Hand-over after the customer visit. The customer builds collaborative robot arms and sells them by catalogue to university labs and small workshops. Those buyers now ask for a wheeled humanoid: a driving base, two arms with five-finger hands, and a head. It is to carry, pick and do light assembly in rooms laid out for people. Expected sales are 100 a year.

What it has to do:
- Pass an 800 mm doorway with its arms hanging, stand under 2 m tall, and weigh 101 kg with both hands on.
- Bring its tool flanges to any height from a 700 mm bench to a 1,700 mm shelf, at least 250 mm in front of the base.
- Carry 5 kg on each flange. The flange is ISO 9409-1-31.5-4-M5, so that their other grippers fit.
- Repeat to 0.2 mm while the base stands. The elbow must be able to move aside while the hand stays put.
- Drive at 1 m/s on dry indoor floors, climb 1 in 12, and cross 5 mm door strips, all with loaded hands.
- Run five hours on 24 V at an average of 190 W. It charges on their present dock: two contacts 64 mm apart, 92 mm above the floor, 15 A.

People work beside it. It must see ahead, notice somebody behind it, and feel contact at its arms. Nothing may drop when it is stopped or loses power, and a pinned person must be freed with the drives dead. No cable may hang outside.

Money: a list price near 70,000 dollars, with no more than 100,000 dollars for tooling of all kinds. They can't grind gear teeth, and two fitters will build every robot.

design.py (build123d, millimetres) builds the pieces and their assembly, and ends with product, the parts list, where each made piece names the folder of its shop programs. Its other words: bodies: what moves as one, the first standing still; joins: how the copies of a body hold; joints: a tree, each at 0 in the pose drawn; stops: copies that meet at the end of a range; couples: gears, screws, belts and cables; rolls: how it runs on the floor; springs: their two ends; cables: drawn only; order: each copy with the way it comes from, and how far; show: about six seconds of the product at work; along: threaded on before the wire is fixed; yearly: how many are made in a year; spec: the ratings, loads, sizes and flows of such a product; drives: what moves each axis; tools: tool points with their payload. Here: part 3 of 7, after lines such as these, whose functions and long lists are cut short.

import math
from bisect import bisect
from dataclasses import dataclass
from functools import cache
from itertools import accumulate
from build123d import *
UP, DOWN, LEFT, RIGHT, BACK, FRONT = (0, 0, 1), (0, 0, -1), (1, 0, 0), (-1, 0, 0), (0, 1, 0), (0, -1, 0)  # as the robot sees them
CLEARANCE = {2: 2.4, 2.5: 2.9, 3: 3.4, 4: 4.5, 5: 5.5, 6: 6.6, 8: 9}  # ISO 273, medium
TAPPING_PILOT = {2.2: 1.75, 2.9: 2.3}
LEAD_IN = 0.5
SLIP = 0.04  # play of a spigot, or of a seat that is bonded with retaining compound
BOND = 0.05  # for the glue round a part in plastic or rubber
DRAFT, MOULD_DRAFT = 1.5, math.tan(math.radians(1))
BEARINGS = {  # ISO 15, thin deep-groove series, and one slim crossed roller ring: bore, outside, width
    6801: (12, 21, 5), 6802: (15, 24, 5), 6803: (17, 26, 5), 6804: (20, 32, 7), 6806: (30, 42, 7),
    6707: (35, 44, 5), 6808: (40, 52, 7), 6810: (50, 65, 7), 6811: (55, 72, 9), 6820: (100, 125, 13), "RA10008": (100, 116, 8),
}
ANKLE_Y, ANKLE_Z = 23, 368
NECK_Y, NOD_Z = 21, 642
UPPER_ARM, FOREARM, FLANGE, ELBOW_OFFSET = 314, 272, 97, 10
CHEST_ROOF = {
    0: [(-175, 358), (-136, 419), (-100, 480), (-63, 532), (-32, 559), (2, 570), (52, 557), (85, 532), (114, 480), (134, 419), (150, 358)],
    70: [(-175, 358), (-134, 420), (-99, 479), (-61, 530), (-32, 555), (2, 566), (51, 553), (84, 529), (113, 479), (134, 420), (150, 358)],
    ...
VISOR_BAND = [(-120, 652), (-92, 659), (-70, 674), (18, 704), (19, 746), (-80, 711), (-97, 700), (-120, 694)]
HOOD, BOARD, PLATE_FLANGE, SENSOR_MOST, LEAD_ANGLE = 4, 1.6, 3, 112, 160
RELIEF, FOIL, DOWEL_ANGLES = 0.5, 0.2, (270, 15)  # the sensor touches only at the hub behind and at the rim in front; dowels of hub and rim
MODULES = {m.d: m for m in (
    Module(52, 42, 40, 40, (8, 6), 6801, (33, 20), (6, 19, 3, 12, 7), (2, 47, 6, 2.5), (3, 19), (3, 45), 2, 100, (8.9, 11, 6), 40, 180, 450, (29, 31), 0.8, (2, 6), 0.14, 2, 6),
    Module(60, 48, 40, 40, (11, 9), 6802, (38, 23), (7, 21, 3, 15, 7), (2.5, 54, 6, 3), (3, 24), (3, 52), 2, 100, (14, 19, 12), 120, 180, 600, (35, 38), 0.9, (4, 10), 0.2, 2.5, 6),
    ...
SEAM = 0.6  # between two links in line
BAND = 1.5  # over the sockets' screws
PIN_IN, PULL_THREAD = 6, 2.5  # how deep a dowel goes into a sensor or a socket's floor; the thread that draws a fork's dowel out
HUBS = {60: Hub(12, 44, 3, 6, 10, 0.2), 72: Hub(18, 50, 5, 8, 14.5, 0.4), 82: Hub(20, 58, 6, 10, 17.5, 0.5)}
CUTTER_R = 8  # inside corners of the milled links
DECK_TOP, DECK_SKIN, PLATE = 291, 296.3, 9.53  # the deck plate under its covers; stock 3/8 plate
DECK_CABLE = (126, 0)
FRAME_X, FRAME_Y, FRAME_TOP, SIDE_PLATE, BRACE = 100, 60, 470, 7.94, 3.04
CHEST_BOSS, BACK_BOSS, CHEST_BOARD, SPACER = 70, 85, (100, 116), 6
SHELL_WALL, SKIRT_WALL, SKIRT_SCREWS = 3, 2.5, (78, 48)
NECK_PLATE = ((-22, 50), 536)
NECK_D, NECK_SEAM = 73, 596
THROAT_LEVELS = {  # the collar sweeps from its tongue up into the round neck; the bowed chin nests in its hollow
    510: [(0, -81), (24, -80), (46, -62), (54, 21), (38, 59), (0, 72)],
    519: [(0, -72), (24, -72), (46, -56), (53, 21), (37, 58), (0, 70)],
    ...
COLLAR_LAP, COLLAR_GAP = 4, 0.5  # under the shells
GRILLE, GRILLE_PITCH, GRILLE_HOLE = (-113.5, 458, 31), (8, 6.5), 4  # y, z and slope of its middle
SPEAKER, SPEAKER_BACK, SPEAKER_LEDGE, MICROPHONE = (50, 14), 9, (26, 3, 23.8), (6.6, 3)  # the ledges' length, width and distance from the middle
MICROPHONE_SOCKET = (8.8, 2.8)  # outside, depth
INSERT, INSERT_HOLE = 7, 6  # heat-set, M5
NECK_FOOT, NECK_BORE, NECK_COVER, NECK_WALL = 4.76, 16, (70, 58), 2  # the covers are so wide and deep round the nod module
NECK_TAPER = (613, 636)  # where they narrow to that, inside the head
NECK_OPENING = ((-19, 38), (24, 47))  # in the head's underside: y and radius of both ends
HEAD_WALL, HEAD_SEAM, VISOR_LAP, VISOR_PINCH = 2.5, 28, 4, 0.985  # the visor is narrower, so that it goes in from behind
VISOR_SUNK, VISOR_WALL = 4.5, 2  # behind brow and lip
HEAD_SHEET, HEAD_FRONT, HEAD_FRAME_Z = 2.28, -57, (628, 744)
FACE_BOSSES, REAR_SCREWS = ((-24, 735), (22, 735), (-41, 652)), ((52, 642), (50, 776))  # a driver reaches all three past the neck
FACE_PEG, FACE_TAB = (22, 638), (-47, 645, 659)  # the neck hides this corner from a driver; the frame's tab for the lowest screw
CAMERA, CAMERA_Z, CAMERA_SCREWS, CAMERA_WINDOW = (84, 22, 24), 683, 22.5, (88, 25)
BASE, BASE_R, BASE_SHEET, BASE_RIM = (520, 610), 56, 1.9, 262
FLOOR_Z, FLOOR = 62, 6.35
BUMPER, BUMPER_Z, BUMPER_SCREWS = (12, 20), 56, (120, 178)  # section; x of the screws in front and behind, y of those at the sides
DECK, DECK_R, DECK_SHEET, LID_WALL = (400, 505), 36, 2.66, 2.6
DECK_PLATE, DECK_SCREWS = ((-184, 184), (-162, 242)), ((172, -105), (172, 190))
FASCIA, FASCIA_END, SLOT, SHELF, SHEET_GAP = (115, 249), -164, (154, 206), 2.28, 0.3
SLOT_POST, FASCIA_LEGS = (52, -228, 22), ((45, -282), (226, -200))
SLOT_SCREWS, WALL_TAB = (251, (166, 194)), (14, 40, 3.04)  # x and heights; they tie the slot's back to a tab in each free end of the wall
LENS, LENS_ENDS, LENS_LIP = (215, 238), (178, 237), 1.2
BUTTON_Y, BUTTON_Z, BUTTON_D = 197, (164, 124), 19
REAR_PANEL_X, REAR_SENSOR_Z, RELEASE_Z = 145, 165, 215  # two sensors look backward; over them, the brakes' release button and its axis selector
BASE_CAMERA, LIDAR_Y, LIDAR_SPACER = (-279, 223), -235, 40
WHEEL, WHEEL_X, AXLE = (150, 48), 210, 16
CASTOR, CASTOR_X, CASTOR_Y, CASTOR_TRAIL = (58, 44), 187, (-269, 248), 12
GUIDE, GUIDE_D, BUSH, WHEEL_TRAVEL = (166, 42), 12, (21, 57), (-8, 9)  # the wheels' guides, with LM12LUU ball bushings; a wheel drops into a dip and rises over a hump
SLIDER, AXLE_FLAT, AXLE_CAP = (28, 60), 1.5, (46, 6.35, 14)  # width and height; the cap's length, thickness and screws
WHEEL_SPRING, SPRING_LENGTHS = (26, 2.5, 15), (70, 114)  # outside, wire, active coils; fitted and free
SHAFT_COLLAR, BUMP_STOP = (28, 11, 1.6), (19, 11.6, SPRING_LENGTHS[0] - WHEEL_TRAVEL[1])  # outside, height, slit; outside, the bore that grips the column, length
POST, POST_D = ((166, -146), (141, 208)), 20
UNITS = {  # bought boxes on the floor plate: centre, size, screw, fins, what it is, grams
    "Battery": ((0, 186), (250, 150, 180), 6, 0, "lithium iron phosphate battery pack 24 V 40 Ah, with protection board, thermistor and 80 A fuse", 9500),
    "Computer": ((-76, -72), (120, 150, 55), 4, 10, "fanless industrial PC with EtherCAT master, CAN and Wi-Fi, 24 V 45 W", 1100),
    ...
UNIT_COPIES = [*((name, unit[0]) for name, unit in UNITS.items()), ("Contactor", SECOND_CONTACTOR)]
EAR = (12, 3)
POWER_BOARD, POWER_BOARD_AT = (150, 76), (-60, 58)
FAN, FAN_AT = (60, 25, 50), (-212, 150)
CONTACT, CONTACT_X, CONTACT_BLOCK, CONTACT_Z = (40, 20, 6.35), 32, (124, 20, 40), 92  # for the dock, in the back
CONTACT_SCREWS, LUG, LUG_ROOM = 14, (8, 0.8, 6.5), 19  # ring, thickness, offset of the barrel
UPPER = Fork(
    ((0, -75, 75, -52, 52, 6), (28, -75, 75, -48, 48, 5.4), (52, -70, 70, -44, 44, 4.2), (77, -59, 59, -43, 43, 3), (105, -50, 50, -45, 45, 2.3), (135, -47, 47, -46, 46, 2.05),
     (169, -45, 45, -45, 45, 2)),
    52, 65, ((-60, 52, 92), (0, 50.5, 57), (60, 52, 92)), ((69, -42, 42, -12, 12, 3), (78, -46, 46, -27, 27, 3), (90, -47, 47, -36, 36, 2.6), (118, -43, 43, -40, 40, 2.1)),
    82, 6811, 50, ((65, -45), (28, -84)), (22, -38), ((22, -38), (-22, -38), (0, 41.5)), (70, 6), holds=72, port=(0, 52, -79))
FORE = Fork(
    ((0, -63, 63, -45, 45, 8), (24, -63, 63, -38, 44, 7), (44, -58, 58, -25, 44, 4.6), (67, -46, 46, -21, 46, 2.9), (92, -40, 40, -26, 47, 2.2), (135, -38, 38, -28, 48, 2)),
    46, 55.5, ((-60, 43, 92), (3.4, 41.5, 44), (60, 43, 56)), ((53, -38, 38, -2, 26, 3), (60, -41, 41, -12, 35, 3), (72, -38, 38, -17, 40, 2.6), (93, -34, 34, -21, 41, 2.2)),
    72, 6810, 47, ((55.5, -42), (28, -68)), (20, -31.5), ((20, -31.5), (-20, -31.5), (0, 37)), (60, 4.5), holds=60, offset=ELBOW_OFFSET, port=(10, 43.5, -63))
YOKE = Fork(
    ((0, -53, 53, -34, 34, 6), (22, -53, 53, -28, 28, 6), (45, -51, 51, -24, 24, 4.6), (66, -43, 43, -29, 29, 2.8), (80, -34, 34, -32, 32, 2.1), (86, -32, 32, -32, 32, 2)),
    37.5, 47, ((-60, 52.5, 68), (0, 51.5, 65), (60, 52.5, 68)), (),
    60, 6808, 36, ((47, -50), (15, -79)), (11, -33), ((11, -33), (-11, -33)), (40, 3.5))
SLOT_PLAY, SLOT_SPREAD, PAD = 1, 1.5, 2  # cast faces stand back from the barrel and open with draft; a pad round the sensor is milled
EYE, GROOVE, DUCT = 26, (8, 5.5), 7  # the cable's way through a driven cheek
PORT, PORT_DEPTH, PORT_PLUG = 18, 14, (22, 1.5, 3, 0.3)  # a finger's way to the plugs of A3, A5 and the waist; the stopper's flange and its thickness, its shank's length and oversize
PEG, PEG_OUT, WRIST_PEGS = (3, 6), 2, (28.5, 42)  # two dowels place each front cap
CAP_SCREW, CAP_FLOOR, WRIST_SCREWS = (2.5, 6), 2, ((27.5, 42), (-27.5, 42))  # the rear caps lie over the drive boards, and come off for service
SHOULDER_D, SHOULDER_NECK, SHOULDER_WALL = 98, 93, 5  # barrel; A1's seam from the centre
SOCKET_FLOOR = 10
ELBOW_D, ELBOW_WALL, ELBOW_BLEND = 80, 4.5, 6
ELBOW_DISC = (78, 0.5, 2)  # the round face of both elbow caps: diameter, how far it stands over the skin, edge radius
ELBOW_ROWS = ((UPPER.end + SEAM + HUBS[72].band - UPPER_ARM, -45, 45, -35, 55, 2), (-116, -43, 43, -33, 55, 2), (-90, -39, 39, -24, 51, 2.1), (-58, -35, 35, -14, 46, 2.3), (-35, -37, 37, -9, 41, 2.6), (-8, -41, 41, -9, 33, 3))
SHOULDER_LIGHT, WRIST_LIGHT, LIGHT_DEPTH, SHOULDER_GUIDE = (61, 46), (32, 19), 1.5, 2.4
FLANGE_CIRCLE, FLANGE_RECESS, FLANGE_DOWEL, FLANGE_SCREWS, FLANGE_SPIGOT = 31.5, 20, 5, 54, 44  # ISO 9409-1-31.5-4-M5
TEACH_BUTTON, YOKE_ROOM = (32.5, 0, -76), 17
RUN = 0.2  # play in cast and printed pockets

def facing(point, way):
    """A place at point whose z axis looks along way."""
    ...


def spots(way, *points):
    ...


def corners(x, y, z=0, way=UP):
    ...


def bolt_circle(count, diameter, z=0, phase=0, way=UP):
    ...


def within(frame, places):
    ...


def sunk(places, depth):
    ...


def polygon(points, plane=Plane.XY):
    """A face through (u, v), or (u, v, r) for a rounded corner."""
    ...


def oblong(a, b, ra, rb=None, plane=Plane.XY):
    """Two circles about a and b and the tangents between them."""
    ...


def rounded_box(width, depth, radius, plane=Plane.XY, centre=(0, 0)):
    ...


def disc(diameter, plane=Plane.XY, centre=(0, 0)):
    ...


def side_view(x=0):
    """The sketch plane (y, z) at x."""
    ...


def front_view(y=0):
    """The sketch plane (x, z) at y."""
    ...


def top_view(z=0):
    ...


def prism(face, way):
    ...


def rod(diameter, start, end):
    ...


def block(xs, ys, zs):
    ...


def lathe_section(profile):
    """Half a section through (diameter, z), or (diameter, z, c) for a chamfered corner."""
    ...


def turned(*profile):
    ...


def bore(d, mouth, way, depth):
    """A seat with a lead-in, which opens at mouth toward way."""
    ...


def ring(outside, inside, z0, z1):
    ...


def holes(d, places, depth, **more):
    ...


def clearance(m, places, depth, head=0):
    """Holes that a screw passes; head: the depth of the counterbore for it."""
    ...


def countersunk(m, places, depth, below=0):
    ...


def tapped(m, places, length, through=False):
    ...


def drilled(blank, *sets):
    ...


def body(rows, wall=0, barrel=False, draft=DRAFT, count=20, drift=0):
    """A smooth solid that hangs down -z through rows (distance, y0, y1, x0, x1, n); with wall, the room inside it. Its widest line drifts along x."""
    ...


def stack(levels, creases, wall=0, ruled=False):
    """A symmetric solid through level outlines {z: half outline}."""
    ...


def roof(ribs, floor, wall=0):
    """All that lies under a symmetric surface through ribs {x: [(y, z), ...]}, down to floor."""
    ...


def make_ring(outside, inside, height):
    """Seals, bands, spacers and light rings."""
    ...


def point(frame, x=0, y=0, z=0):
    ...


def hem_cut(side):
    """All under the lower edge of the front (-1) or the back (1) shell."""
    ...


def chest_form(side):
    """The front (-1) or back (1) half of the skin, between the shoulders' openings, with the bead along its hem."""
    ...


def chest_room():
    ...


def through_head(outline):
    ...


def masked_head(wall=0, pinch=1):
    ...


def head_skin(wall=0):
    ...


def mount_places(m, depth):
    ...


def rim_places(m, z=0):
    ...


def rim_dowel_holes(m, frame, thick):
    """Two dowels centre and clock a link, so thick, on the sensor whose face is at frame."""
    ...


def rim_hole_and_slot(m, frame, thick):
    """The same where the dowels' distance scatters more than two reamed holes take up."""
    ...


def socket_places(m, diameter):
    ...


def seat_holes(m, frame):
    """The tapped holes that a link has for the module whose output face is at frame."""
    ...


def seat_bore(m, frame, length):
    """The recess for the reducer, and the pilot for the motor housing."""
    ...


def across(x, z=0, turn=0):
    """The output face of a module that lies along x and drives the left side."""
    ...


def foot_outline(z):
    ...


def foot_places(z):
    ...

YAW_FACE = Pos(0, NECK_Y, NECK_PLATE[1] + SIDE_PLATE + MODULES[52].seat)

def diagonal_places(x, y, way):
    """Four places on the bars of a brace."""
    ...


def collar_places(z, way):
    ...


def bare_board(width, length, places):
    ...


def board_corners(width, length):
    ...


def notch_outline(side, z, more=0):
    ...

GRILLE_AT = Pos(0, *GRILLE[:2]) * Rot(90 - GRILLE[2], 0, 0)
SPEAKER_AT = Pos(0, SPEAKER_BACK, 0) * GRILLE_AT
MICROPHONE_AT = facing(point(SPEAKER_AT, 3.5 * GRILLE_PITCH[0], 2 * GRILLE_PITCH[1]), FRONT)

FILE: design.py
def taper(d, length, start=0):
    """A post or a pin that grows down -z with its draft."""
    return turned((0, -start), (d, -start), (d + 1.2 * (length - start) * MOULD_DRAFT, -length), (0, -length))


def torso_shell(side, bosses):
    """The front (-1) or back (1) shell, with bosses that grow from its wall."""
    with BuildPart() as room:
        add(chest_room())
        add(bosses, mode=Mode.SUBTRACT)
    with BuildPart() as shell:
        add(chest_form(side))
        add(room.part, mode=Mode.SUBTRACT)
        add([hem_cut(side), prism(notch_outline(side, 500), (0, 0, 99))], mode=Mode.SUBTRACT)
    return shell.part


def make_microphone():
    with BuildPart() as capsule:
        extrude(disc(MICROPHONE[0], top_view(0)), MICROPHONE[1], UP)
    return capsule.part


def chest_feet():
    return diagonal_places(CHEST_BOSS, -FRAME_Y - BRACE, BACK)


@cache
def make_chest_shell():
    """Four tubes take the inserts; the speaker is bonded on two ledges, the microphone sits in a socket behind one hole of the grille."""
    tubes = [(taper(INSERT_HOLE + 4, 90) - turned((0, 0), (INSERT_HOLE, 0), (INSERT_HOLE, -INSERT), (INSERT_HOLE - 90 * MOULD_DRAFT, -90), (0, -90))).moved(place) for place in chest_feet()]
    long, wide, out = SPEAKER_LEDGE
    ledges = [Solid.make_loft([rounded_box(long + more, wide + more, 1, Plane(Pos(0, -y, 0) * SPEAKER_AT), (0, side * out)).outer_wire() for more, y in ((0, 0), (0.4, SPEAKER_BACK))], ruled=True)
              for side in (1, -1)]
    grille = [point(GRILLE_AT, GRILLE_PITCH[0] * (k - 4 + row % 2 / 2), GRILLE_PITCH[1] * (row - 3)) for row in range(7) for k in range(9 - row % 2)]
    outside, deep = MICROPHONE_SOCKET
    holder = taper(outside, 12, -deep).moved(MICROPHONE_AT * Rot(180, 0, 0)) - taper(MICROPHONE[0] + BOND, deep).moved(MICROPHONE_AT)
    with BuildPart() as shell:
        add(torso_shell(-1, [*tubes, *ledges, holder]))
        add([taper(GRILLE_HOLE, 20).moved(facing((x, y + SPEAKER_BACK + 0.5, z), BACK)) for x, y, z in grille], mode=Mode.SUBTRACT)
    return shell.part


def back_wells():
    """The ways of the back shell's screws."""
    feet = diagonal_places(BACK_BOSS, FRAME_Y + BRACE, FRONT)
    return [taper(8.5, 60, SHELL_WALL).moved(place) for place in feet], feet


@cache
def make_back_shell():
    wells, feet = back_wells()
    vents = [oblong((-45, z), (45, z), 2, plane=front_view(90)) for z in range(392, 450, 11)]
    with BuildPart() as shell:
        add(torso_shell(1, [taper(13, 60).moved(place) for place in feet]))
        add([*wells, *(rod(CLEARANCE[3], point(place), point(place, z=-SHELL_WALL)) for place in feet)], mode=Mode.SUBTRACT)
        add([prism(vent, (0, 30, 0)) for vent in vents], mode=Mode.SUBTRACT)
    return shell.part


def notch_prism(more):
    with BuildPart() as notch:
        for side in (1, -1):
            extrude(notch_outline(side, 490, more), 120, UP)
    return notch.part


@cache
def make_collar():
    """It fills the shells' notch and rises from there to the neck's seam; its flange lies under the shells."""
    top, under_shell = NECK_PLATE[1] + SIDE_PLATE, SHELL_WALL + COLLAR_GAP
    beneath = roof(CHEST_ROOF, 100, under_shell + NECK_WALL + 1)
    with BuildPart() as room:
        add([beneath, notch_prism(-NECK_WALL - COLLAR_GAP)])
        add(stack(THROAT_LEVELS, (), NECK_WALL).moved(Pos(0, 0, -1)), mode=Mode.INTERSECT)
        add([beneath & block((-99, 99), (0, 99), (490, NECK_SEAM)), rod(NECK_D - 4 * NECK_WALL, (0, NECK_Y, 500), (0, NECK_Y, NECK_SEAM))])
        add([rod(7, point(place), point(place, 0, 0, 24)) for place in collar_places(top, UP)], mode=Mode.SUBTRACT)
    with BuildPart() as collar:
        add(stack(THROAT_LEVELS, ()))
        add(notch_prism(-COLLAR_GAP), mode=Mode.INTERSECT)
        add(room.part, mode=Mode.SUBTRACT)
        add(((notch_prism(COLLAR_LAP) - notch_prism(-NECK_WALL)) & roof(CHEST_ROOF, 100, under_shell)) - beneath)
        add([hole.solid() for hole in holes(TAPPING_PILOT[2.9], collar_places(top, DOWN), 9.5)], mode=Mode.SUBTRACT)
    return collar.part


@cache
def make_insert():
    with BuildPart() as insert:
        add(ring(INSERT_HOLE, 5, -INSERT, 0))
    return insert.part


@cache
def make_speaker():
    wide, deep = SPEAKER
    with BuildPart() as speaker:
        revolve(lathe_section([(0, -4), (12, -4), (wide - 6, 0), (wide, 0), (wide, -3), (26, -8), (26, -deep), (0, -deep)]), Axis.Z)
    return speaker.part


# ================================================================ neck and head
NECK_FOOT_TOP = point(YAW_FACE)[2] + NECK_FOOT
NOD_FACE = Pos(0, NECK_Y, NOD_Z) * across(SIDE_PLATE + MODULES[52].seat)
HEAD_SIDE = point(NOD_FACE)[0]
NECK_POST_HALF = NECK_COVER[1] / 2 - NECK_WALL - 0.4


def post_places(z):
    return spots(DOWN, *((SIDE_PLATE / 2, NECK_Y + y, z) for y in (-19.5, 19.5)))


def neck_cover_places(y):
    return [facing((SIDE_PLATE / 2, NECK_Y + side * y, 602), (0, side, 0)) for side in (1, -1)]


YAW_HELD = YAW_FACE * Rot(0, 0, 30)


@cache
def make_neck_foot():
    m = MODULES[52]
    with BuildPart() as foot:
        add(ring(m.d, NECK_BORE, 0, NECK_FOOT).moved(YAW_FACE))
    return drilled(foot.part, clearance(3, within(YAW_HELD, rim_places(m, NECK_FOOT)), NECK_FOOT), rim_hole_and_slot(m, YAW_HELD, NECK_FOOT),
                   countersunk(3, post_places(NECK_FOOT_TOP - NECK_FOOT), NECK_FOOT))


@cache
def make_neck_post():
    m, half = MODULES[52], NECK_POST_HALF
    with BuildPart() as post:
        extrude(oblong((NECK_Y, NOD_Z), (NECK_Y, NOD_Z - 40), half, plane=side_view()), SIDE_PLATE, LEFT)
        add(block((0, SIDE_PLATE), (NECK_Y - 25, NECK_Y + 25), (NECK_FOOT_TOP, NOD_Z)))
        add([block((0, 9), (-99, 99), (0, NECK_FOOT_TOP)), rod(m.body, (0, NECK_Y, NOD_Z), (9, NECK_Y, NOD_Z))], mode=Mode.SUBTRACT)
        extrude(oblong((NECK_Y, 560), (NECK_Y, 594), 12, plane=side_view()), SIDE_PLATE, LEFT, mode=Mode.SUBTRACT)
    return drilled(post.part, tapped(2, within(NOD_FACE, mount_places(m, m.seat)), SIDE_PLATE, through=True), tapped(3, post_places(NECK_FOOT_TOP), 6), tapped(3, neck_cover_places(half), 7))


@cache
def neck_skin(wall=0):
    """Round like the collar at its foot, and a barrel round the nod module at its top."""
    (wide, deep), (low, high) = NECK_COVER, NECK_TAPER
    barrel, circle = (-deep / 2, deep / 2, -wide / 2, wide / 2, 5), (-NECK_D / 2, NECK_D / 2) * 2 + (2,)
    rows = [(-NOD_Z - deep / 2 - 4, *barrel), (-high, *barrel), (-low, *circle), (wall - NECK_SEAM - SEAM, *circle)]
    crown = polygon([(-50, NOD_Z), (50, NOD_Z), (50, 700), (-50, 700)], side_view(-50)) - disc(deep + 0.4 - 2 * wall, side_view(-50), (0, NOD_Z))
    with BuildPart() as skin:
        add(body(rows, wall, draft=0, count=22))
        extrude(crown, 100, LEFT, mode=Mode.SUBTRACT)
    return skin.part.moved(Pos(0, NECK_Y, 0))


def neck_cover(side):
    with BuildPart() as room:
        add(neck_skin(NECK_WALL))
        add([rod(9, point(place), point(place, z=15)) for place in neck_cover_places(NECK_POST_HALF)], mode=Mode.SUBTRACT)
    with BuildPart() as cover:
        add(neck_skin())
        add([room.part, block((-50, 50), (NECK_Y + side * 0.1, -side * 99), (500, 700)), rod(MODULES[52].d + 1, (20, NECK_Y, NOD_Z), (50, NECK_Y, NOD_Z))], mode=Mode.SUBTRACT)
        add(rod(MODULES[52].tail, (-20, NECK_Y, NOD_Z + 4), (-50, NECK_Y, NOD_Z + 4)), mode=Mode.SUBTRACT)
        thick = NECK_D / 2 + 1 - NECK_POST_HALF
        add([hole.solid() for hole in clearance(3, neck_cover_places(NECK_D / 2 + 1), thick, thick - NECK_WALL)], mode=Mode.SUBTRACT)
    return cover.part


@cache
def make_front_neck_cover():
    return neck_cover(-1)


@cache
def make_rear_neck_cover():
    return neck_cover(1)


def face_places(y):
    return spots(BACK, *((x, y, z) for x, z in FACE_BOSSES))


def face_peg_place(y):
    return spots(BACK, (FACE_PEG[0], y, FACE_PEG[1]))

def camera_places(y):
    return spots(BACK, *((side * CAMERA_SCREWS, y, CAMERA_Z) for side in (1, -1)))


def head_frame_side():
    """The leg on the nod module's sensor, up to the bend."""
    low, high = HEAD_FRAME_Z
    start = HEAD_FRONT + 2 * HEAD_SHEET
    return [(start, low), (NECK_Y - 40, low, 6), (NECK_Y - 10, NOD_Z - 27, 20), (NECK_Y + 27, NOD_Z - 27, 26), (NECK_Y + 27, NOD_Z + 24, 12), (start + 12, high, 6), (start, high)]


def head_frame_front():
    (low, high), (edge, foot, top) = HEAD_FRAME_Z, FACE_TAB
    return [(HEAD_SIDE - HEAD_SHEET, low), (HEAD_SIDE - HEAD_SHEET, high), (-34, high, 6), (-34, top, 3), (edge, top, 3), (edge, foot, 3), (-34, foot, 3), (-34, low, 6)]


@cache
def make_head_frame():
    low, high = HEAD_FRAME_Z
    centre = Pos(HEAD_SIDE - HEAD_SHEET, HEAD_FRONT + 2 * HEAD_SHEET, 0)
    with BuildPart() as frame:
        extrude(polygon(head_frame_side(), side_view(HEAD_SIDE)) - disc(14, side_view(HEAD_SIDE), (NECK_Y, NOD_Z)), HEAD_SHEET, LEFT)
        extrude(polygon(head_frame_front(), front_view(HEAD_FRONT)) - disc(14, front_view(HEAD_FRONT), (0, CAMERA_Z)), HEAD_SHEET, BACK)
        add((ring(4 * HEAD_SHEET, 2 * HEAD_SHEET, low, high) & block((0, 9), (-9, 0), (low, high))).moved(centre))
    behind = HEAD_FRONT + HEAD_SHEET
    return drilled(frame.part, clearance(3, within(NOD_FACE, rim_places(MODULES[52], HEAD_SHEET)) + camera_places(behind) + face_places(behind) + face_peg_place(behind), HEAD_SHEET),
                   rim_hole_and_slot(MODULES[52], NOD_FACE, HEAD_SHEET))


def rear_screw_places(y):
    return spots(BACK, *((side * x, y, z) for x, z in REAR_SCREWS for side in (1, -1)))


def visor_lap(lap):
    return through_head([(y + lap * (y > 0), z + lap * (1 if k >= len(VISOR_BAND) / 2 else -1)) for k, (y, z) in enumerate(VISOR_BAND)])


def head_shell(side, bosses, *cuts):
    lugs = [block((way * (x - 5), way * 99), (HEAD_SEAM, HEAD_SEAM + (3 if side > 0 else -12)), (z - 4, z + 4)) for x, z in REAR_SCREWS for way in (1, -1)]
    (front, narrow), (back, wide) = NECK_OPENING
    with BuildPart() as room:
        add(head_skin(HEAD_WALL))
        add([*lugs, *bosses], mode=Mode.SUBTRACT)
    with BuildPart() as shell:
        add(head_skin())
        add(room.part, mode=Mode.SUBTRACT)
        add(block((-99, 99), (HEAD_SEAM, -side * 199), (500, 900)), mode=Mode.SUBTRACT)
        extrude(oblong((0, front), (0, back), narrow, wide, top_view(NOD_Z + 28)), 100, DOWN, mode=Mode.SUBTRACT)
        add(list(cuts), mode=Mode.SUBTRACT)
    return shell.part


@cache
def make_face_shell():
    pilots = holes(TAPPING_PILOT[2.9], face_places(HEAD_FRONT) + rear_screw_places(HEAD_SEAM), 11)
    bosses = [rod(8, point(place), point(place, 0, 0, -60)) for place in face_places(HEAD_FRONT) + face_peg_place(HEAD_FRONT)]
    peg = turned((0, 0), (CLEARANCE[3] - RUN, 0), (CLEARANCE[3] - RUN, 4, 0.8), (0, 4)).moved(*face_peg_place(HEAD_FRONT))
    rim = visor_lap(VISOR_LAP - 1) - masked_head(VISOR_SUNK)
    return head_shell(-1, [*bosses, peg, rim], through_head(VISOR_BAND), *(hole.solid() for hole in pilots))


@cache
def make_rear_head_shell():
    return head_shell(1, [], *(turned((0, -1), (3.2, -1), (3.2, 3), (6.5, 3), (6.5, 80), (0, 80)).moved(place) for place in rear_screw_places(HEAD_SEAM)))


@cache
def make_visor():
    wide, high = CAMERA_WINDOW
    with BuildPart() as visor:
        add(masked_head(VISOR_SUNK + 0.13, VISOR_PINCH))
        add(visor_lap(VISOR_LAP), mode=Mode.INTERSECT)
        add(masked_head(VISOR_SUNK + VISOR_WALL, VISOR_PINCH), mode=Mode.SUBTRACT)
        extrude(oblong(((high - wide) / 2, CAMERA_Z), ((wide - high) / 2, CAMERA_Z), high / 2, plane=front_view(-50)), 70, FRONT, mode=Mode.SUBTRACT)
    return visor.part


@cache
def make_depth_camera():
    """Its back is z = 0; projector, two infrared eyes and the colour eye lie behind one glass."""
    wide, high, deep = CAMERA
    with BuildPart() as camera:
        extrude(oblong(((high - wide) / 2, 0), ((wide - high) / 2, 0), high / 2), deep, UP)
        fillet(camera.faces().sort_by(Axis.Z)[-1].edges(), 2)
        add([rod(d, (x, 0, deep - 0.6), (x, 0, deep)) for x, d in ((-28, 8), (-10, 10), (12, 7), (28, 8))], mode=Mode.SUBTRACT)
        add([hole.solid() for hole in holes(3, camera_threads(), 7)], mode=Mode.SUBTRACT)
    return camera.part


def camera_threads():
    return spots(DOWN, (CAMERA_SCREWS, 0, 0), (-CAMERA_SCREWS, 0, 0))


# ================================================================ base
FLOOR_TOP = FLOOR_Z + FLOOR
DECK_UNDER = DECK_TOP - PLATE
CONTACT_BACK = BASE[1] / 2 - BASE_SHEET - 0.5
CONTACT_FRONT = CONTACT_BACK - CONTACT_BLOCK[1]
CORNER = (BASE[0] / 2 - BASE_R, BASE[1] / 2 - BASE_R)
SLIDER_Z = FLOOR_TOP - WHEEL_TRAVEL[0]
SLIDER_TOP = SLIDER_Z + SLIDER[1]


def both_sides(points, z, way):
    return spots(way, *((side * x, y, z) for x, y in points for side in (1, -1)))


def base_band(outside, inside, z0, z1):
    """The base's outline between two offsets from the wall's face."""
    outlines = [rounded_box(BASE[0] + 2 * d, BASE[1] + 2 * d, BASE_R + d, top_view(z0)) for d in (outside, inside)]
    return prism((outlines[0] - outlines[1]).face(), (0, 0, z1 - z0))


def bumper_places(offset, ends=(1, -1)):
    z, (x, y) = FLOOR_Z + FLOOR / 2, BUMPER_SCREWS
    return [place for end in ends for side in (1, -1) for place in (
        facing((side * x, end * (BASE[1] / 2 + offset), z), (0, end, 0)), facing((side * (BASE[0] / 2 + offset), end * y, z), (side, 0, 0)))]


def post_feet(z, way):
    return both_sides(POST, z, way)


def guide_feet(z, way):
    return both_sides([GUIDE, (GUIDE[0], -GUIDE[1])], z, way)


def ear_places(name, z):
    _, (wide, long, _), m, *_ = UNITS[name]
    return spots(UP, *((x, side * (long + EAR[0]) / 2, z) for x in ((wide / 2 - 2 * m, 2 * m - wide / 2) if wide > 50 else (0,)) for side in (1, -1)))


def on_floor(centre):
    return Pos(*centre, FLOOR_TOP)


def lidar_places(z):
    return corners(22, 22, z, DOWN)


def contact_block_places(z):
    return both_sides([(CONTACT_BLOCK[0] / 2 - 6, CONTACT_FRONT + 8)], z, DOWN)


@cache
def make_floor_plate():
    plane, (fan_x, fan_y) = top_view(FLOOR_Z), FAN_AT
    openings = [disc(12.5, plane, (side * CASTOR_X, y)) for side in (1, -1) for y in CASTOR_Y]
    for side in (1, -1):
        outer, inner, nose = WHEEL_X + WHEEL[1] / 2 + 4, WHEEL_X - WHEEL[1] / 2 - 3, GUIDE[0] - SLIDER[0] / 2 - 18
        half = [(outer, 79, 4), (inner, 79, 4), (inner, 26.5, 3), (nose, 26.5, 4)]
        openings.append(polygon([(side * x, y, r) for x, y, r in half] + [(side * x, -y, r) for x, y, r in half[::-1]], plane))
        openings += [oblong((side * fan_x + dx, fan_y - 16), (side * fan_x + dx, fan_y + 16), 3.3, plane=plane) for dx in (-20, -7, 7, 20)]
    openings += [rounded_box(wide - 36, long - 24, 10, plane, centre) for centre, (wide, long, _), *_ in UNITS.values() if wide >= 100]  # closed by the boxes on them
    with BuildPart() as floor:
        extrude(rounded_box(BASE[0] - 2 * BASE_SHEET - 0.4, BASE[1] - 2 * BASE_SHEET - 0.4, BASE_R - BASE_SHEET, plane), FLOOR, UP)
        add([prism(opening, (0, 0, FLOOR)) for opening in openings], mode=Mode.SUBTRACT)
    return drilled(
        floor.part, countersunk(8, post_feet(FLOOR_Z, DOWN), FLOOR), countersunk(6, guide_feet(FLOOR_Z, DOWN), FLOOR), tapped(4, bumper_places(-BASE_SHEET - 0.2), 10),
        *(tapped(UNITS[name][2], within(on_floor(centre), ear_places(name, 0)), FLOOR, through=True) for name, centre in UNIT_COPIES),
        tapped(3, within(on_floor(POWER_BOARD_AT), sunk(board_corners(*POWER_BOARD), BOARD)), FLOOR, through=True),
        tapped(4, within(on_floor(FAN_AT), corners(FAN[2] / 2, FAN[2] / 2)), FLOOR, through=True),
        clearance(3, within(Pos(0, LIDAR_Y, 0), lidar_places(FLOOR_Z)), FLOOR), clearance(4, both_sides(FASCIA_LEGS, FLOOR_Z, DOWN), FLOOR),
        clearance(5, contact_block_places(FLOOR_Z), FLOOR))


@cache
def make_unit(name):
    """A bought box with a mounting ear at each end."""
    _, (wide, long, high), m, fins, *_ = UNITS[name]
    with BuildPart() as unit:
        extrude(rounded_box(wide, long, 4), high)
        extrude(rounded_box(wide, long + 2 * EAR[0], 3), EAR[1])
        pitch = (wide - 12) / max(fins, 1)
        add([block((x - pitch / 3, x + pitch / 3), (-long, long), (high - 7, high)) for x in (pitch * (k + 0.5 - fins / 2) for k in range(fins))], mode=Mode.SUBTRACT)
    return drilled(unit.part, clearance(m, ear_places(name, EAR[1]), EAR[1]))


@cache
def make_power_board():
    return bare_board(*POWER_BOARD, board_corners(*POWER_BOARD))


@cache
def make_fan():
    wide, high, pitch = FAN
    with BuildPart() as fan:
        extrude(rounded_box(wide, wide, 4) - disc(wide - 3), high)
        Cylinder(13, high - 2, align=(Align.CENTER, Align.CENTER, Align.MIN))
        with PolarLocations(wide / 4, 7):
            with Locations(Pos(0, 0, high / 2) * Rot(50, 0, 0)):
                Box(wide / 2 - 2, 16, 1)
    return drilled(fan.part, clearance(4, corners(pitch / 2, pitch / 2, high), high))


@cache
def make_lidar():
    with BuildPart() as lidar:
        extrude(rounded_box(56, 56, 5), 40)
        revolve(lathe_section([(0, 40), (54, 40), (54, 54), (50, 56), (46, 84), (48, 85), (48, 92, 2), (0, 92)]), Axis.Z)
        add([hole.solid() for hole in holes(3, lidar_places(0), 6)], mode=Mode.SUBTRACT)
    return lidar.part


def contact_places(y):
    return spots(BACK, *((side * CONTACT_X, y, CONTACT_Z) for side in (1, -1)))


def contact_screw_places(y):
    return spots(FRONT, *((side * CONTACT_X + way * CONTACT_SCREWS, y, CONTACT_Z) for side in (1, -1) for way in (1, -1)))


@cache
def make_contact_block():
    wide, deep, high = CONTACT_BLOCK
    with BuildPart() as holder:
        add(block((-wide / 2, wide / 2), (CONTACT_FRONT, CONTACT_BACK), (FLOOR_TOP, FLOOR_TOP + high)))
    return drilled(holder.part, tapped(5, contact_block_places(FLOOR_TOP), 12), clearance(4, contact_screw_places(CONTACT_FRONT), deep), holes(LUG_ROOM, contact_places(CONTACT_BACK), deep))


@cache
def make_charging_contact():
    wide, high, thick = CONTACT
    with BuildPart() as contact:
        extrude(rounded_box(wide, high, 4), thick)
    return drilled(contact.part, tapped(4, spots(DOWN, *((way * CONTACT_SCREWS, 0, 0) for way in (1, 0, -1))), thick, through=True))


@cache
def make_cable_lug():
    """The middle screw of a contact holds it metal on metal."""
    wide, thick, reach = LUG
    with BuildPart() as lug:
        extrude(oblong((0, 0), (0, reach), wide / 2, 2.5) - disc(4.3), thick, UP)
        add(ring(5, 3.2, thick, 10).moved(Pos(0, reach, 0)))
    return lug.part


def column(d, screw):
    length = DECK_UNDER - FLOOR_TOP
    with BuildPart() as post:
        revolve(lathe_section([(0, 0), (d, 0, LEAD_IN), (d, length, LEAD_IN), (0, length)]), Axis.Z)
    return drilled(post.part, tapped(screw, [facing((0, 0, 0), DOWN), facing((0, 0, length), UP)], 17))


@cache
def make_post():
    return column(POST_D, 8)


@cache
def make_guide_column():
    """A ground shaft with a hard skin; its soft core is tapped."""
    return column(GUIDE_D, 6)


def collar_screw_place(y):
    outside, high, _ = SHAFT_COLLAR
    return spots(BACK, ((outside + GUIDE_D) / 4, y, high / 2))


@cache
def make_shaft_collar():
    outside, high, slit = SHAFT_COLLAR
    with BuildPart() as collar:
        add(ring(outside, GUIDE_D, 0, high))
        add(block((0, outside), (-slit / 2, slit / 2), (0, high)), mode=Mode.SUBTRACT)
        add([hole.solid() for hole in clearance(4, collar_screw_place(outside / 2), outside / 2, outside / 2 - 4) + holes(4, collar_screw_place(0), outside / 2)], mode=Mode.SUBTRACT)
    return collar.part


AXLE_SEAT = (WHEEL[0] - AXLE) / 2 + AXLE_FLAT  # the height of the axle's flat, which looks down


def axle_screw_places(z):
    return spots(DOWN, *((GUIDE[0], side * AXLE_CAP[2], z) for side in (1, -1)))


def guide_tops():
    return spots(UP, *((GUIDE[0], side * GUIDE[1], SLIDER_TOP) for side in (1, -1)))


@cache
def slider_blank():
    """The axle's seat is open below, so that the wheel drops out when its cap is off."""
    x, y, nose, foot = GUIDE[0] - SLIDER[0] / 2, GUIDE[1] + 14, AXLE_CAP[2] + 6, AXLE_SEAT + 0.2
    half = [(nose + 6, WHEEL[0] / 2 + 1.5 * AXLE, CUTTER_R), (nose + 8, SLIDER_TOP), (y, SLIDER_TOP), (y, SLIDER_Z), (nose, SLIDER_Z, 6), (nose, foot)]
    with BuildPart() as slider:
        extrude(polygon([*half, *((-p[0], *p[1:]) for p in half[::-1])], side_view(x)), SLIDER[0], LEFT)
        extrude(oblong((0, WHEEL[0] / 2), (0, 0), AXLE / 2, plane=side_view(x)), SLIDER[0], LEFT, mode=Mode.SUBTRACT)
    return slider.part


@cache
def make_wheel_slider():
    with BuildPart() as slider:
        add(slider_blank())
        add([bore(BUSH[0] + SLIP / 2, point(place), UP, BUSH[1]) for place in guide_tops()], mode=Mode.SUBTRACT)
    return drilled(slider.part, holes(GUIDE_D + 2, guide_tops(), SLIDER[1]), tapped(6, axle_screw_places(AXLE_SEAT + 0.2), 15))


@cache
def make_axle_cap():
    """It bears on the axle's flat, and so takes the motor's torque."""
    long, thick, _ = AXLE_CAP
    with BuildPart() as cap:
        extrude(rounded_box(SLIDER[0], long, 4, top_view(AXLE_SEAT), (GUIDE[0], 0)), thick, DOWN)
    return drilled(cap.part, clearance(6, axle_screw_places(AXLE_SEAT - thick), thick))


@cache
def make_wheel_spring():
    outside, wire, _ = WHEEL_SPRING
    with BuildPart() as spring:
        extrude(disc(outside) - disc(outside - 2 * wire), SPRING_LENGTHS[0], UP)
    return spring.part


@cache
def make_hub_stator():
    """The wheel's middle is z = 0; the axle points to -z, with its flat toward +x."""
    shoulder, end = GUIDE[0] + SLIDER[0] / 2 - WHEEL_X, GUIDE[0] - SLIDER[0] / 2 - WHEEL_X - 2
    with BuildPart() as stator:
        revolve(lathe_section([(0, end), (AXLE - SLIP, end, 1), (AXLE - SLIP, shoulder), (24, shoulder), (24, -14), (112, -14), (112, 10), (0, 10)]), Axis.Z)
        add(block((AXLE / 2 - AXLE_FLAT, AXLE), (-9, 9), (end, shoulder)), mode=Mode.SUBTRACT)
    return stator.part


@cache
def make_hub_wheel():
    d, half = WHEEL[0], WHEEL[1] / 2
    with BuildPart() as wheel:
        revolve(lathe_section([(24.1, -half + 4), (118, -half + 4), (122, -half), (d, -half, 5), (d, half, 5), (118, half), (112, half - 7), (40, half - 7), (36, half - 2), (0, half - 2),
                               (0, 10.2), (112.6, 10.2), (112.6, -14.2), (24.1, -14.2)]), Axis.Z)
        with Locations((0, 0, half - 5.5)), PolarLocations(38, 5):
            Box(42, 12, 5)
    return wheel.part


CASTOR_NECK, CASTOR_TIP = FLOOR_Z - 3, FLOOR_Z + 25


@cache
def make_castor_stem():
    with BuildPart() as stem:
        revolve(lathe_section([(0, 36), (7, 36), (7, CASTOR_NECK), (24, CASTOR_NECK), (24, FLOOR_Z), (12, FLOOR_Z), (12, CASTOR_TIP, 1), (0, CASTOR_TIP)]), Axis.Z)
    return stem.part


@cache
def make_castor_fork():
    radius = CASTOR[0] / 2
    with BuildPart() as fork:
        add([rod(CASTOR[0] - 3, (-5, CASTOR_TRAIL, radius), (5, CASTOR_TRAIL, radius)), block((-5, 5), (-9, CASTOR_TRAIL), (radius, CASTOR_NECK - 0.05))])
        add([rod(7.1, (0, 0, 35.9), (0, 0, FLOOR_Z)), rod(8.1, (-9, CASTOR_TRAIL, radius), (9, CASTOR_TRAIL, radius))], mode=Mode.SUBTRACT)
    return fork.part


@cache
def make_castor_wheels():
    d, half = CASTOR[0], CASTOR[1] / 2
    side = [(8, 5.1), (d, 5.1, 1), (d, half - 7), (d - 4, half - 2), (d - 12, half), (26, half), (24, half - 4), (10, half - 4), (10, half - 1), (0, half - 1)]
    with BuildPart() as wheels:
        revolve(lathe_section([*side, *((p[0], -p[1], *p[2:]) for p in side[::-1])]), Axis.Z)
    return wheels.part


@cache
def make_nut(d, flats, high):
    with BuildPart() as nut:
        with BuildSketch():
            RegularPolygon(flats / 2, 6, major_radius=False)
            Circle(d / 2, mode=Mode.SUBTRACT)
        extrude(amount=high)
    return nut.part


def lens_window(more=0):
    """Round the corner at +x +y, about z = 0."""
    r, (x, y) = (LENS[1] - LENS[0]) / 2, LENS_ENDS
    with BuildPart() as window:
        extrude(oblong((x + r, 0), (BASE[0], 0), r + more, plane=front_view(CORNER[1])), 2 * BASE_R, BACK)
        extrude(oblong((y + r, 0), (BASE[1], 0), r + more, plane=side_view(CORNER[0])), 2 * BASE_R, LEFT)
    return window.part


def lens_places(end):
    """Both corners of the front (-1) or the back (1)."""
    middle = Pos(0, 0, sum(LENS) / 2) * Rot(0, 0, 90 - 90 * end)
    return [middle, middle * Rot(0, 180, 0)]


@cache
def make_corner_lens():
    with BuildPart() as lens:
        add(base_band(0, -BASE_SHEET - 0.5, -20, 20) & lens_window(-0.2))
        add(base_band(0.8, 0, -20, 20) & lens_window(LENS_LIP))
    return lens.part


@cache
def make_corner_leds():
    inside = BASE_R - BASE_SHEET - 0.5
    with BuildPart() as strip:
        revolve(polygon([(inside - 2, -5), (inside, -5), (inside, 5), (inside - 2, 5)], Plane.XZ), Axis.Z, 90)
    return strip.part


def button_places():
    return spots(LEFT, *((BASE[0] / 2, BUTTON_Y, z) for z in BUTTON_Z))


def rear_panel_places(z):
    return both_sides([(REAR_PANEL_X, BASE[1] / 2)], z, BACK)


def panel_places():
    return button_places() + rear_panel_places(RELEASE_Z) + rear_panel_places(REAR_SENSOR_Z)


def contact_windows(plane):
    return [rounded_box(CONTACT[0] + 8, CONTACT[1] + 8, 6, plane, (x, z)) for x, _, z in map(point, contact_places(0))]


@cache
def make_base_wall():
    with BuildPart() as wall:
        add(base_band(0, -BASE_SHEET, FLOOR_Z - 3, BASE_RIM))
        add(block((-299, 299), (FASCIA_END, -399), (0, 299)), mode=Mode.SUBTRACT)
        add([lens_window().moved(place) for place in lens_places(1)], mode=Mode.SUBTRACT)
        add([prism(window, (0, 20, 0)) for window in contact_windows(front_view(BASE[1] / 2 - 10))], mode=Mode.SUBTRACT)
    return drilled(wall.part, holes(5, bumper_places(0, (1,)), BASE_SHEET), holes(BUTTON_D + 0.2, panel_places(), BASE_SHEET))


def front_band(low, high, windows=()):
    with BuildPart() as band:
        add(base_band(0, -BASE_SHEET, low, high))
        add([block((-299, 299), (FASCIA_END - SHEET_GAP, 399), (0, 299)), *windows], mode=Mode.SUBTRACT)
    return band.part


@cache
def make_front_sill():
    return drilled(front_band(FLOOR_Z - 3, FASCIA[0] - SHEET_GAP), holes(5, bumper_places(0, (-1,)), BASE_SHEET))


@cache
def make_bumper():
    """The rear half; the front half is the same."""
    wide, high = BUMPER
    with BuildPart() as bumper:
        add(base_band(wide, 0, BUMPER_Z, BUMPER_Z + high))
        fillet(bumper.edges().filter_by(Plane.XY), 2)
        add(block((-299, 299), (0.3, -399), (0, 299)), mode=Mode.SUBTRACT)
    return drilled(bumper.part, countersunk(4, bumper_places(wide, (1,)), wide))


def panel_unit(*front):
    """A threaded barrel behind the wall, and a bezel on it; front: the profile inside the bezel."""
    with BuildPart() as unit:
        revolve(lathe_section([(0, -32), (15, -32), (15, -14), (BUTTON_D, -14), (BUTTON_D, 0), (25, 0), (23, 2.5), (17, 2.5), (17, 1), *front]), Axis.Z)
    return unit.part


@cache
def make_button():
    return panel_unit((16, 1), (16, 6, 1.5), (0, 6))


@cache
def make_axis_selector():
    return panel_unit((15, 1), (14, 11, 1), (0, 11))


@cache
def make_rear_sensor():
    return panel_unit((15, 1), (15, 2), (0, 2))


def base_camera_places(y):
    return spots(BACK, *((side * CAMERA_SCREWS, y, BASE_CAMERA[1]) for side in (1, -1)))


def base_camera_window(y=0):
    wide, tall = (size - 8 for size in CAMERA_WINDOW)
    return oblong(((tall - wide) / 2, BASE_CAMERA[1]), ((wide - tall) / 2, BASE_CAMERA[1]), tall / 2, plane=front_view(y))


@cache
def make_lower_fascia():
    return front_band(FASCIA[0], SLOT[0])


@cache
def make_upper_fascia():
    windows = [*(lens_window().moved(place) for place in lens_places(-1)), prism(base_camera_window(3 - BASE[1] / 2), (0, -9, 0))]
    return front_band(SLOT[1], FASCIA[1] - SHEET_GAP, windows)


def shelf_outline(z, back):
    """Inside the fascia, with the holes for the posts."""
    (x, y, post), plane = SLOT_POST, top_view(z)
    half, front, corner = BASE[0] / 2 - BASE_SHEET - 0.05, BASE_SHEET + 0.05 - BASE[1] / 2, BASE_R - BASE_SHEET
    return polygon([(half, back), (-half, back), (-half, front, corner), (half, front, corner)], plane) - [disc(post + 0.2, plane, (side * x, y)) for side in (1, -1)]


SLOT_BEND = FASCIA_END - SHEET_GAP - 2 * SHELF


def slot_screw_places(y, sides=(1, -1)):
    return spots(FRONT, *((side * SLOT_SCREWS[0], y, z) for side in sides for z in SLOT_SCREWS[1]))


@cache
def make_wall_tab():
    (wide, high, thick), x, y, z = WALL_TAB, BASE[0] / 2 - BASE_SHEET, FASCIA_END - SHEET_GAP, sum(SLOT) / 2
    with BuildPart() as tab:
        add(block((x - wide, x), (y, y + thick), (z - high / 2, z + high / 2)))
    return drilled(tab.part, tapped(3, slot_screw_places(y, (1,)), thick, through=True))


@cache
def make_slot_floor():
    """Its rear edge is bent up as the slot's back wall."""
    z, half = SLOT[0] - SHELF, BASE[0] / 2 - BASE_SHEET - 0.05
    with BuildPart() as shelf:
        extrude(shelf_outline(z, SLOT_BEND) - disc(56, top_view(z), (0, LIDAR_Y)), SHELF, UP)
        add((ring(4 * SHELF, 2 * SHELF, -half, half) & block((0, 9), (0, 9), (-half, half))).moved(Pos(0, SLOT_BEND, SLOT[0] + SHELF) * Rot(0, 90, 0)))
        add(block((-half, half), (SLOT_BEND + SHELF, SLOT_BEND + 2 * SHELF), (SLOT[0] + SHELF, SLOT[1])))
    return drilled(shelf.part, holes(4, both_sides(FASCIA_LEGS, SLOT[0], UP), SHELF), clearance(3, slot_screw_places(SLOT_BEND + SHELF), SHELF))


@cache
def make_slot_roof():
    with BuildPart() as shelf:
        extrude(shelf_outline(SLOT[1], FASCIA_END - SHEET_GAP), SHELF, UP)
    return shelf.part


@cache
def make_slot_post():
    """It stands 5 beyond both shelves, for the weld."""
    with BuildPart() as post:
        add(ring(SLOT_POST[2], SLOT_POST[2] - 4, SLOT[0] - SHELF - 5, SLOT[1] + SHELF + 5))
    return post.part


@cache
def make_camera_bracket():
    y, z = BASE_CAMERA
    with BuildPart() as bracket:
        outline = polygon([(-32, SLOT[1] + SHELF), (32, SLOT[1] + SHELF), (32, z + 11, 4), (-32, z + 11, 4)], front_view(y))
        extrude(outline - disc(12, front_view(y), (0, z)), SHELF, BACK)
    return drilled(bracket.part, clearance(3, base_camera_places(y + SHELF), SHELF))


@cache
def make_fascia_leg():
    length = SLOT[0] - SHELF - FLOOR_TOP
    with BuildPart() as post:
        revolve(lathe_section([(0, 0), (12, 0, LEAD_IN), (12, length, LEAD_IN), (0, length)]), Axis.Z)
    return drilled(post.part, tapped(4, [facing((0, 0, 0), DOWN), facing((0, 0, length), UP)], 11))


def deck_opening(z):
    """Round the foot plate and the trunk cable."""
    cable_x, cable_y = DECK_CABLE
    with BuildSketch(Plane(origin=(0, ANKLE_Y, z))) as opening:
        add(foot_outline(0))
        add(rounded_box(16, 16, 4, centre=(cable_x - 3, cable_y)))
        offset(amount=3.5)
        offset(amount=-2.5)
    return opening.sketch.face()


@cache
def make_deck_plate():
    (x0, x1), (y0, y1) = DECK_PLATE
    plane = top_view(DECK_UNDER)
    with BuildPart() as deck:
        extrude(rounded_box(x1 - x0, y1 - y0, 14, plane, (0, (y0 + y1) / 2)), PLATE, UP)
        for window in [rounded_box(wide, long, 14, plane, (side * (16 + wide / 2), y)) for side in (1, -1) for y, wide, long in ((-112, 120, 52), (180, 104, 88))]:
            extrude(window, PLATE, UP, mode=Mode.SUBTRACT)
    foot = Pos(0, ANKLE_Y, 0)
    return drilled(deck.part, countersunk(8, post_feet(DECK_TOP, UP), PLATE), countersunk(6, guide_feet(DECK_TOP, UP), PLATE), tapped(8, within(foot, foot_places(DECK_TOP)), PLATE, through=True),
                   holes(12, within(foot, spots(UP, (*DECK_CABLE, DECK_TOP))), PLATE), tapped(3, both_sides(DECK_SCREWS, DECK_TOP, UP), PLATE, through=True))


def lid_skin(wall=0):
    top, less = DECK_TOP + LID_WALL, 2 * BASE_SHEET + 0.4
    rows = [(FASCIA[1], BASE[0] - less, BASE[1] - less, BASE_R - less / 2, 1), (BASE_RIM + 1.5 - 0.65 * wall, BASE[0] - less - 1.2, BASE[1] - less - 1.2, BASE_R - less / 2 - 0.6, 1),
            (top - wall, DECK[0] + 3, DECK[1] + 3, DECK_R + 1.5, 0.28)]
    return Solid.make_loft([rounded_box(x - 2 * k * wall, y - 2 * k * wall, r - k * wall, top_view(z)).outer_wire() for z, x, y, r, k in rows], ruled=True)


@cache
def make_base_lid():
    with BuildPart() as lid:
        add(lid_skin())
        add(lid_skin(LID_WALL), mode=Mode.SUBTRACT)
        extrude(deck_opening(DECK_TOP), LID_WALL, UP, mode=Mode.SUBTRACT)
    return drilled(lid.part, holes(4.5, both_sides(DECK_SCREWS, DECK_TOP + LID_WALL, UP), LID_WALL))

@cache
def make_deck_cover():
    z = DECK_TOP + LID_WALL
    with BuildPart() as cover:
        extrude(rounded_box(*DECK, DECK_R, top_view(z)), DECK_SHEET, UP)
        extrude(deck_opening(z), DECK_SHEET, UP, mode=Mode.SUBTRACT)
    return drilled(cover.part, holes(CLEARANCE[3], both_sides(DECK_SCREWS, z + DECK_SHEET, UP), DECK_SHEET, countersink=6.5))


# ================================================================ arms
def pivot_face(gap):
    """The output face of a module that lies along y and drives the front."""
    return Pos(0, -gap, 0) * Rot(90, 0, 0)


def driven_face(gap):
    return pivot_face(gap) * Rot(0, 0, 30)


def held_face(fork):
    return Pos(fork.offset, 0, -fork.end - SEAM) * Rot(180, 0, 0) * Rot(0, 0, 90)


def fork_skin(fork):
    return body(fork.rows, barrel=True, drift=fork.offset / fork.end)


def fork_slot(fork):
    wires = []
    for x, straight, floor in fork.slot:
        half = fork.gap + SLOT_PLAY + SLOT_SPREAD * (x != fork.slot[1][0])
        corner = [Vector(x, half, -straight), Vector(x, half, 70), Vector(x, -half, 70), Vector(x, -half, -straight)]
        wires.append(Wire([*(Edge.make_line(a, b) for a, b in zip(corner, corner[1:])), Edge.make_three_point_arc(corner[-1], (x, 0, -floor), corner[0])]))
    return Solid.make_loft(wires, ruled=True)


@cache
def fork_blank(fork):
    """The fork as it leaves the sand, before its faces are milled."""
    with BuildPart() as blank:
        add(fork_skin(fork))
        add(fork_slot(fork), mode=Mode.SUBTRACT)
        add(rod(MODULES[fork.pivot].d + PAD / 2, (0, -fork.gap, 0), (0, -fork.gap - 4, 0)))
    return blank.part


def fork_room(fork):
    return body(fork.room, draft=0, count=8, drift=fork.offset / fork.end)


def cheek_groove(fork):
    return oblong((0, 0), (0, fork.duct[0][1]), GROOVE[0] / 2, plane=front_view(-fork.face))


def peg_places(pegs, face):
    return spots(FRONT, *((way * pegs[0], -face, pegs[1]) for way in (1, -1)))


def peg_seats(pegs, face):
    return holes(PEG[0], peg_places(pegs, face), PEG[1] - PEG_OUT + 0.5, through=False, reamed=True)


def peg_rooms(pegs, face):
    return [rod(PEG[0] + RUN, (0, 0, 0), (0, 0, PEG_OUT + RUN)).moved(place) for place in peg_places(pegs, face)]


def cap_screw_places(screws, y):
    return spots(BACK, *((x, y, z) for x, z in screws))


def cap_screw_wells(screws, face):
    return [hole.solid() for hole in clearance(CAP_SCREW[0], cap_screw_places(screws, face + CAP_FLOOR + 12), CAP_FLOOR + 12, 12)]


def cheek_places(fork):
    return within(driven_face(fork.gap), rim_places(MODULES[fork.pivot], fork.face - fork.gap))


def fork_link(fork, end_bore, *end_holes):
    screw, (y0, z0), (y1, z1) = MODULES[fork.pivot].rim[0], *fork.duct
    with BuildPart() as link:
        add(fork_blank(fork))
        add(block((-99, 99), (-fork.face, fork.face), (99, -199)), mode=Mode.INTERSECT)
        add([fork_room(fork), end_bore] if fork.room else end_bore, mode=Mode.SUBTRACT)
        if fork.port:
            add(turned((0, 30), (PORT_PLUG[0] + 1, 30), (PORT_PLUG[0] + 1, 0), (PORT, 0), (PORT, -PORT_DEPTH), (0, -PORT_DEPTH)).moved(facing(fork.port, BACK)), mode=Mode.SUBTRACT)
        add([rod(EYE, (0, 0, 0), (0, -99, 0)), bore(BEARINGS[fork.bearing][1] + SLIP, (0, fork.face, 0), BACK, fork.face)], mode=Mode.SUBTRACT)
        extrude(cheek_groove(fork), GROOVE[1], BACK, mode=Mode.SUBTRACT)
    start, way = Vector(0, -y0, z0), Vector(0, y0 - y1, z1 - z0)
    return drilled(
        link.part, clearance(screw, cheek_places(fork), fork.face - fork.gap, screw + 0.5), rim_dowel_holes(MODULES[fork.pivot], driven_face(fork.gap), fork.face - fork.gap),
        peg_seats(fork.pegs, fork.face), tapped(CAP_SCREW[0], cap_screw_places(fork.screws, fork.face), CAP_SCREW[1] - CAP_FLOOR + 1),
        holes(DUCT, [facing(start - way.normalized() * 4, -way)], way.length + 4), *end_holes)


def fork_with_seat(fork):
    m = MODULES[fork.holds]
    return fork_link(fork, seat_bore(m, held_face(fork), 15), seat_holes(m, held_face(fork)))


@cache
def make_upper_arm():
    return fork_with_seat(UPPER)


@cache
def make_forearm():
    return fork_with_seat(FORE)


@cache
def make_port_stopper():
    wide, thick, long, over = PORT_PLUG
    with BuildPart() as stopper:
        revolve(lathe_section([(0, thick), (wide, thick, 0.8), (wide, 0), (PORT + over, 0), (PORT + over, -long, LEAD_IN), (PORT - 4, -long), (PORT - 4, 0), (0, 0)]), Axis.Z)
    return stopper.part


def flange_places(z):
    return bolt_circle(6, FLANGE_SCREWS, z, 0, DOWN)


@cache
def make_tool_yoke():
    button = holes(8, spots(LEFT, TEACH_BUTTON), 15, counterbore=(11, 2.5))
    return fork_link(YOKE, bore(FLANGE_SPIGOT, (0, 0, -YOKE.end), DOWN, YOKE_ROOM), tapped(3, flange_places(-YOKE.end), 6), button)


def fork_cap(fork, side, light=(), round_face=()):
    """What the milled face takes off the skin, hollowed. A front cap shows no screws: its rim is bonded with a glue that peels."""
    (wide, deep), outer = fork.cap_room, fork.rows[0][2]
    outward = facing((0, side * fork.face, 0), (0, side, 0))
    with BuildPart() as cap:
        add(fork_skin(fork))
        add(block((-99, 99), (side * fork.face, side * 99), (99, -199)), mode=Mode.INTERSECT)
        if round_face:
            d, proud, edge = round_face
            boss = rod(d, (0, 0, 0), (0, 0, outer - fork.face + proud))
            add(boss.fillet(edge, [boss.edges().sort_by(Axis.Z)[-1]]).moved(outward))
        add(turned((0, 0), (wide, 0), (wide - deep, deep), (0, deep)).moved(outward), mode=Mode.SUBTRACT)
        add(peg_rooms(fork.pegs, fork.face) if side < 0 else cap_screw_wells(fork.screws, fork.face), mode=Mode.SUBTRACT)
        if light:
            add(ring(*light, outer - fork.face - LIGHT_DEPTH - 0.5, 20).moved(outward), mode=Mode.SUBTRACT)
            add([rod(4, (0, 0, 0), (0, 0, 20)).moved(outward * place) for place in bolt_circle(8, sum(light) / 2)], mode=Mode.SUBTRACT)
    return cap.part


@cache
def make_shoulder_light_cap():
    return fork_cap(UPPER, -1, SHOULDER_LIGHT)


@cache
def make_shoulder_cap():
    return fork_cap(UPPER, 1)


@cache
def make_elbow_cap():
    return fork_cap(FORE, -1, round_face=ELBOW_DISC)


@cache
def make_inner_elbow_cap():
    return fork_cap(FORE, 1, round_face=ELBOW_DISC)


@cache
def make_yoke_cap():
    return fork_cap(YOKE, -1)


@cache
def make_rear_yoke_cap():
    return fork_cap(YOKE, 1)


SHOULDER_SOCKET = Pos(-SHOULDER_NECK, 0, 0) * Rot(0, 90, 0)  # the mouths, looking in
ELBOW_SOCKET = Pos(ELBOW_OFFSET, 0, UPPER_ARM - UPPER.end - SEAM) * Rot(180, 0, 0)
WRIST_SOCKET = Pos(0, 0, FOREARM - FORE.end - SEAM) * Rot(180, 0, 0)


def socket(m, outside, frame):
    """The collar that goes over a module's hub, under its band."""
    return rod(outside - 2 * BAND, (0, 0, 0), (0, 0, HUBS[m.d].band)).moved(frame)


def socket_bore(m, frame):
    return bore(m.d, (0, 0, 0), DOWN, HUBS[m.d].length).moved(frame)


def socket_holes(m, outside, frame):
    hub = HUBS[m.d]
    return (countersunk(hub.screw, within(frame, socket_places(m, outside - 2 * BAND)), (outside - m.d) / 2 - BAND + 0.3, hub.sunk)
            + holes(m.dowel[0], within(frame * Pos(0, 0, hub.length), bolt_circle(2, m.rim[1], 0, DOWEL_ANGLES[1], DOWN)), PIN_IN + 1.5, through=False, reamed=True))


def make_band(outside, size):
    return make_ring(outside, outside - 2 * BAND + BOND, HUBS[size].band)


def barrel_bores(fork):
    m, end = MODULES[fork.pivot], fork.gap - SEAM
    return [seat_bore(m, pivot_face(fork.gap), 14), bore(m.body, (0, end, 0), BACK, 8)]


def barrel_room(fork, wide):
    """The cored room round the motor, between the pilot and the sleeve."""
    m = MODULES[fork.pivot]
    start, end = m.seat + 12 - fork.gap, fork.gap - SEAM - 6
    return turned((0, start), (m.body - 4, start), (wide, start + 3), (wide, end - 3), (m.body - 4, end), (0, end)).moved(Rot(-90, 0, 0))


@cache
def shoulder_blank():
    end, neck = UPPER.gap - SEAM, SHOULDER_D - 2
    with BuildPart() as blank:
        add(rod(SHOULDER_D, (0, -end, 0), (0, end, 0)))
        add([rod(neck, (0, 0, 0), point(SHOULDER_SOCKET, z=HUBS[82].band)), socket(MODULES[82], neck, SHOULDER_SOCKET)])
    return blank.part


def shoulder_room():
    hub, inside, end = HUBS[82], SHOULDER_D - 2 - 2 * SHOULDER_WALL, SHOULDER_NECK - 20
    floor = hub.length + SOCKET_FLOOR
    with BuildPart() as room:
        add(turned((0, 0), (hub.bore, 0), (hub.bore, floor), (inside, floor + 4), (inside, end), (0, end)).moved(SHOULDER_SOCKET))
        add(rod(SHOULDER_D - 2, (0, -60, 0), (0, 60, 0)), mode=Mode.SUBTRACT)
        add([barrel_room(UPPER, SHOULDER_D - 2 * SHOULDER_WALL), rod(28, (-55, 24, 0), (-30, 24, 0))])
    return room.part


@cache
def make_shoulder_housing():
    m = MODULES[82]
    with BuildPart() as housing:
        add(shoulder_blank())
        add([shoulder_room(), socket_bore(m, SHOULDER_SOCKET), *barrel_bores(UPPER)], mode=Mode.SUBTRACT)
    return drilled(housing.part, seat_holes(m, pivot_face(UPPER.gap)), socket_holes(m, SHOULDER_D - 2, SHOULDER_SOCKET))


def elbow_neck(wall=0, rows=ELBOW_ROWS):
    return body(rows, wall, count=10, drift=ELBOW_OFFSET / ELBOW_ROWS[0][0])


@cache
def elbow_blank():
    end = FORE.gap - SEAM
    with BuildPart() as blank:
        add(elbow_neck())
        add([rod(ELBOW_D, (0, -end, 0), (0, end, 0)), socket(MODULES[72], 2 * ELBOW_ROWS[0][2], ELBOW_SOCKET)])
        fillet([edge for edge in blank.edges().filter_by(GeomType.BSPLINE) if math.hypot(edge.center().X, edge.center().Z) < ELBOW_D / 2 + 0.1], ELBOW_BLEND)
    return blank.part
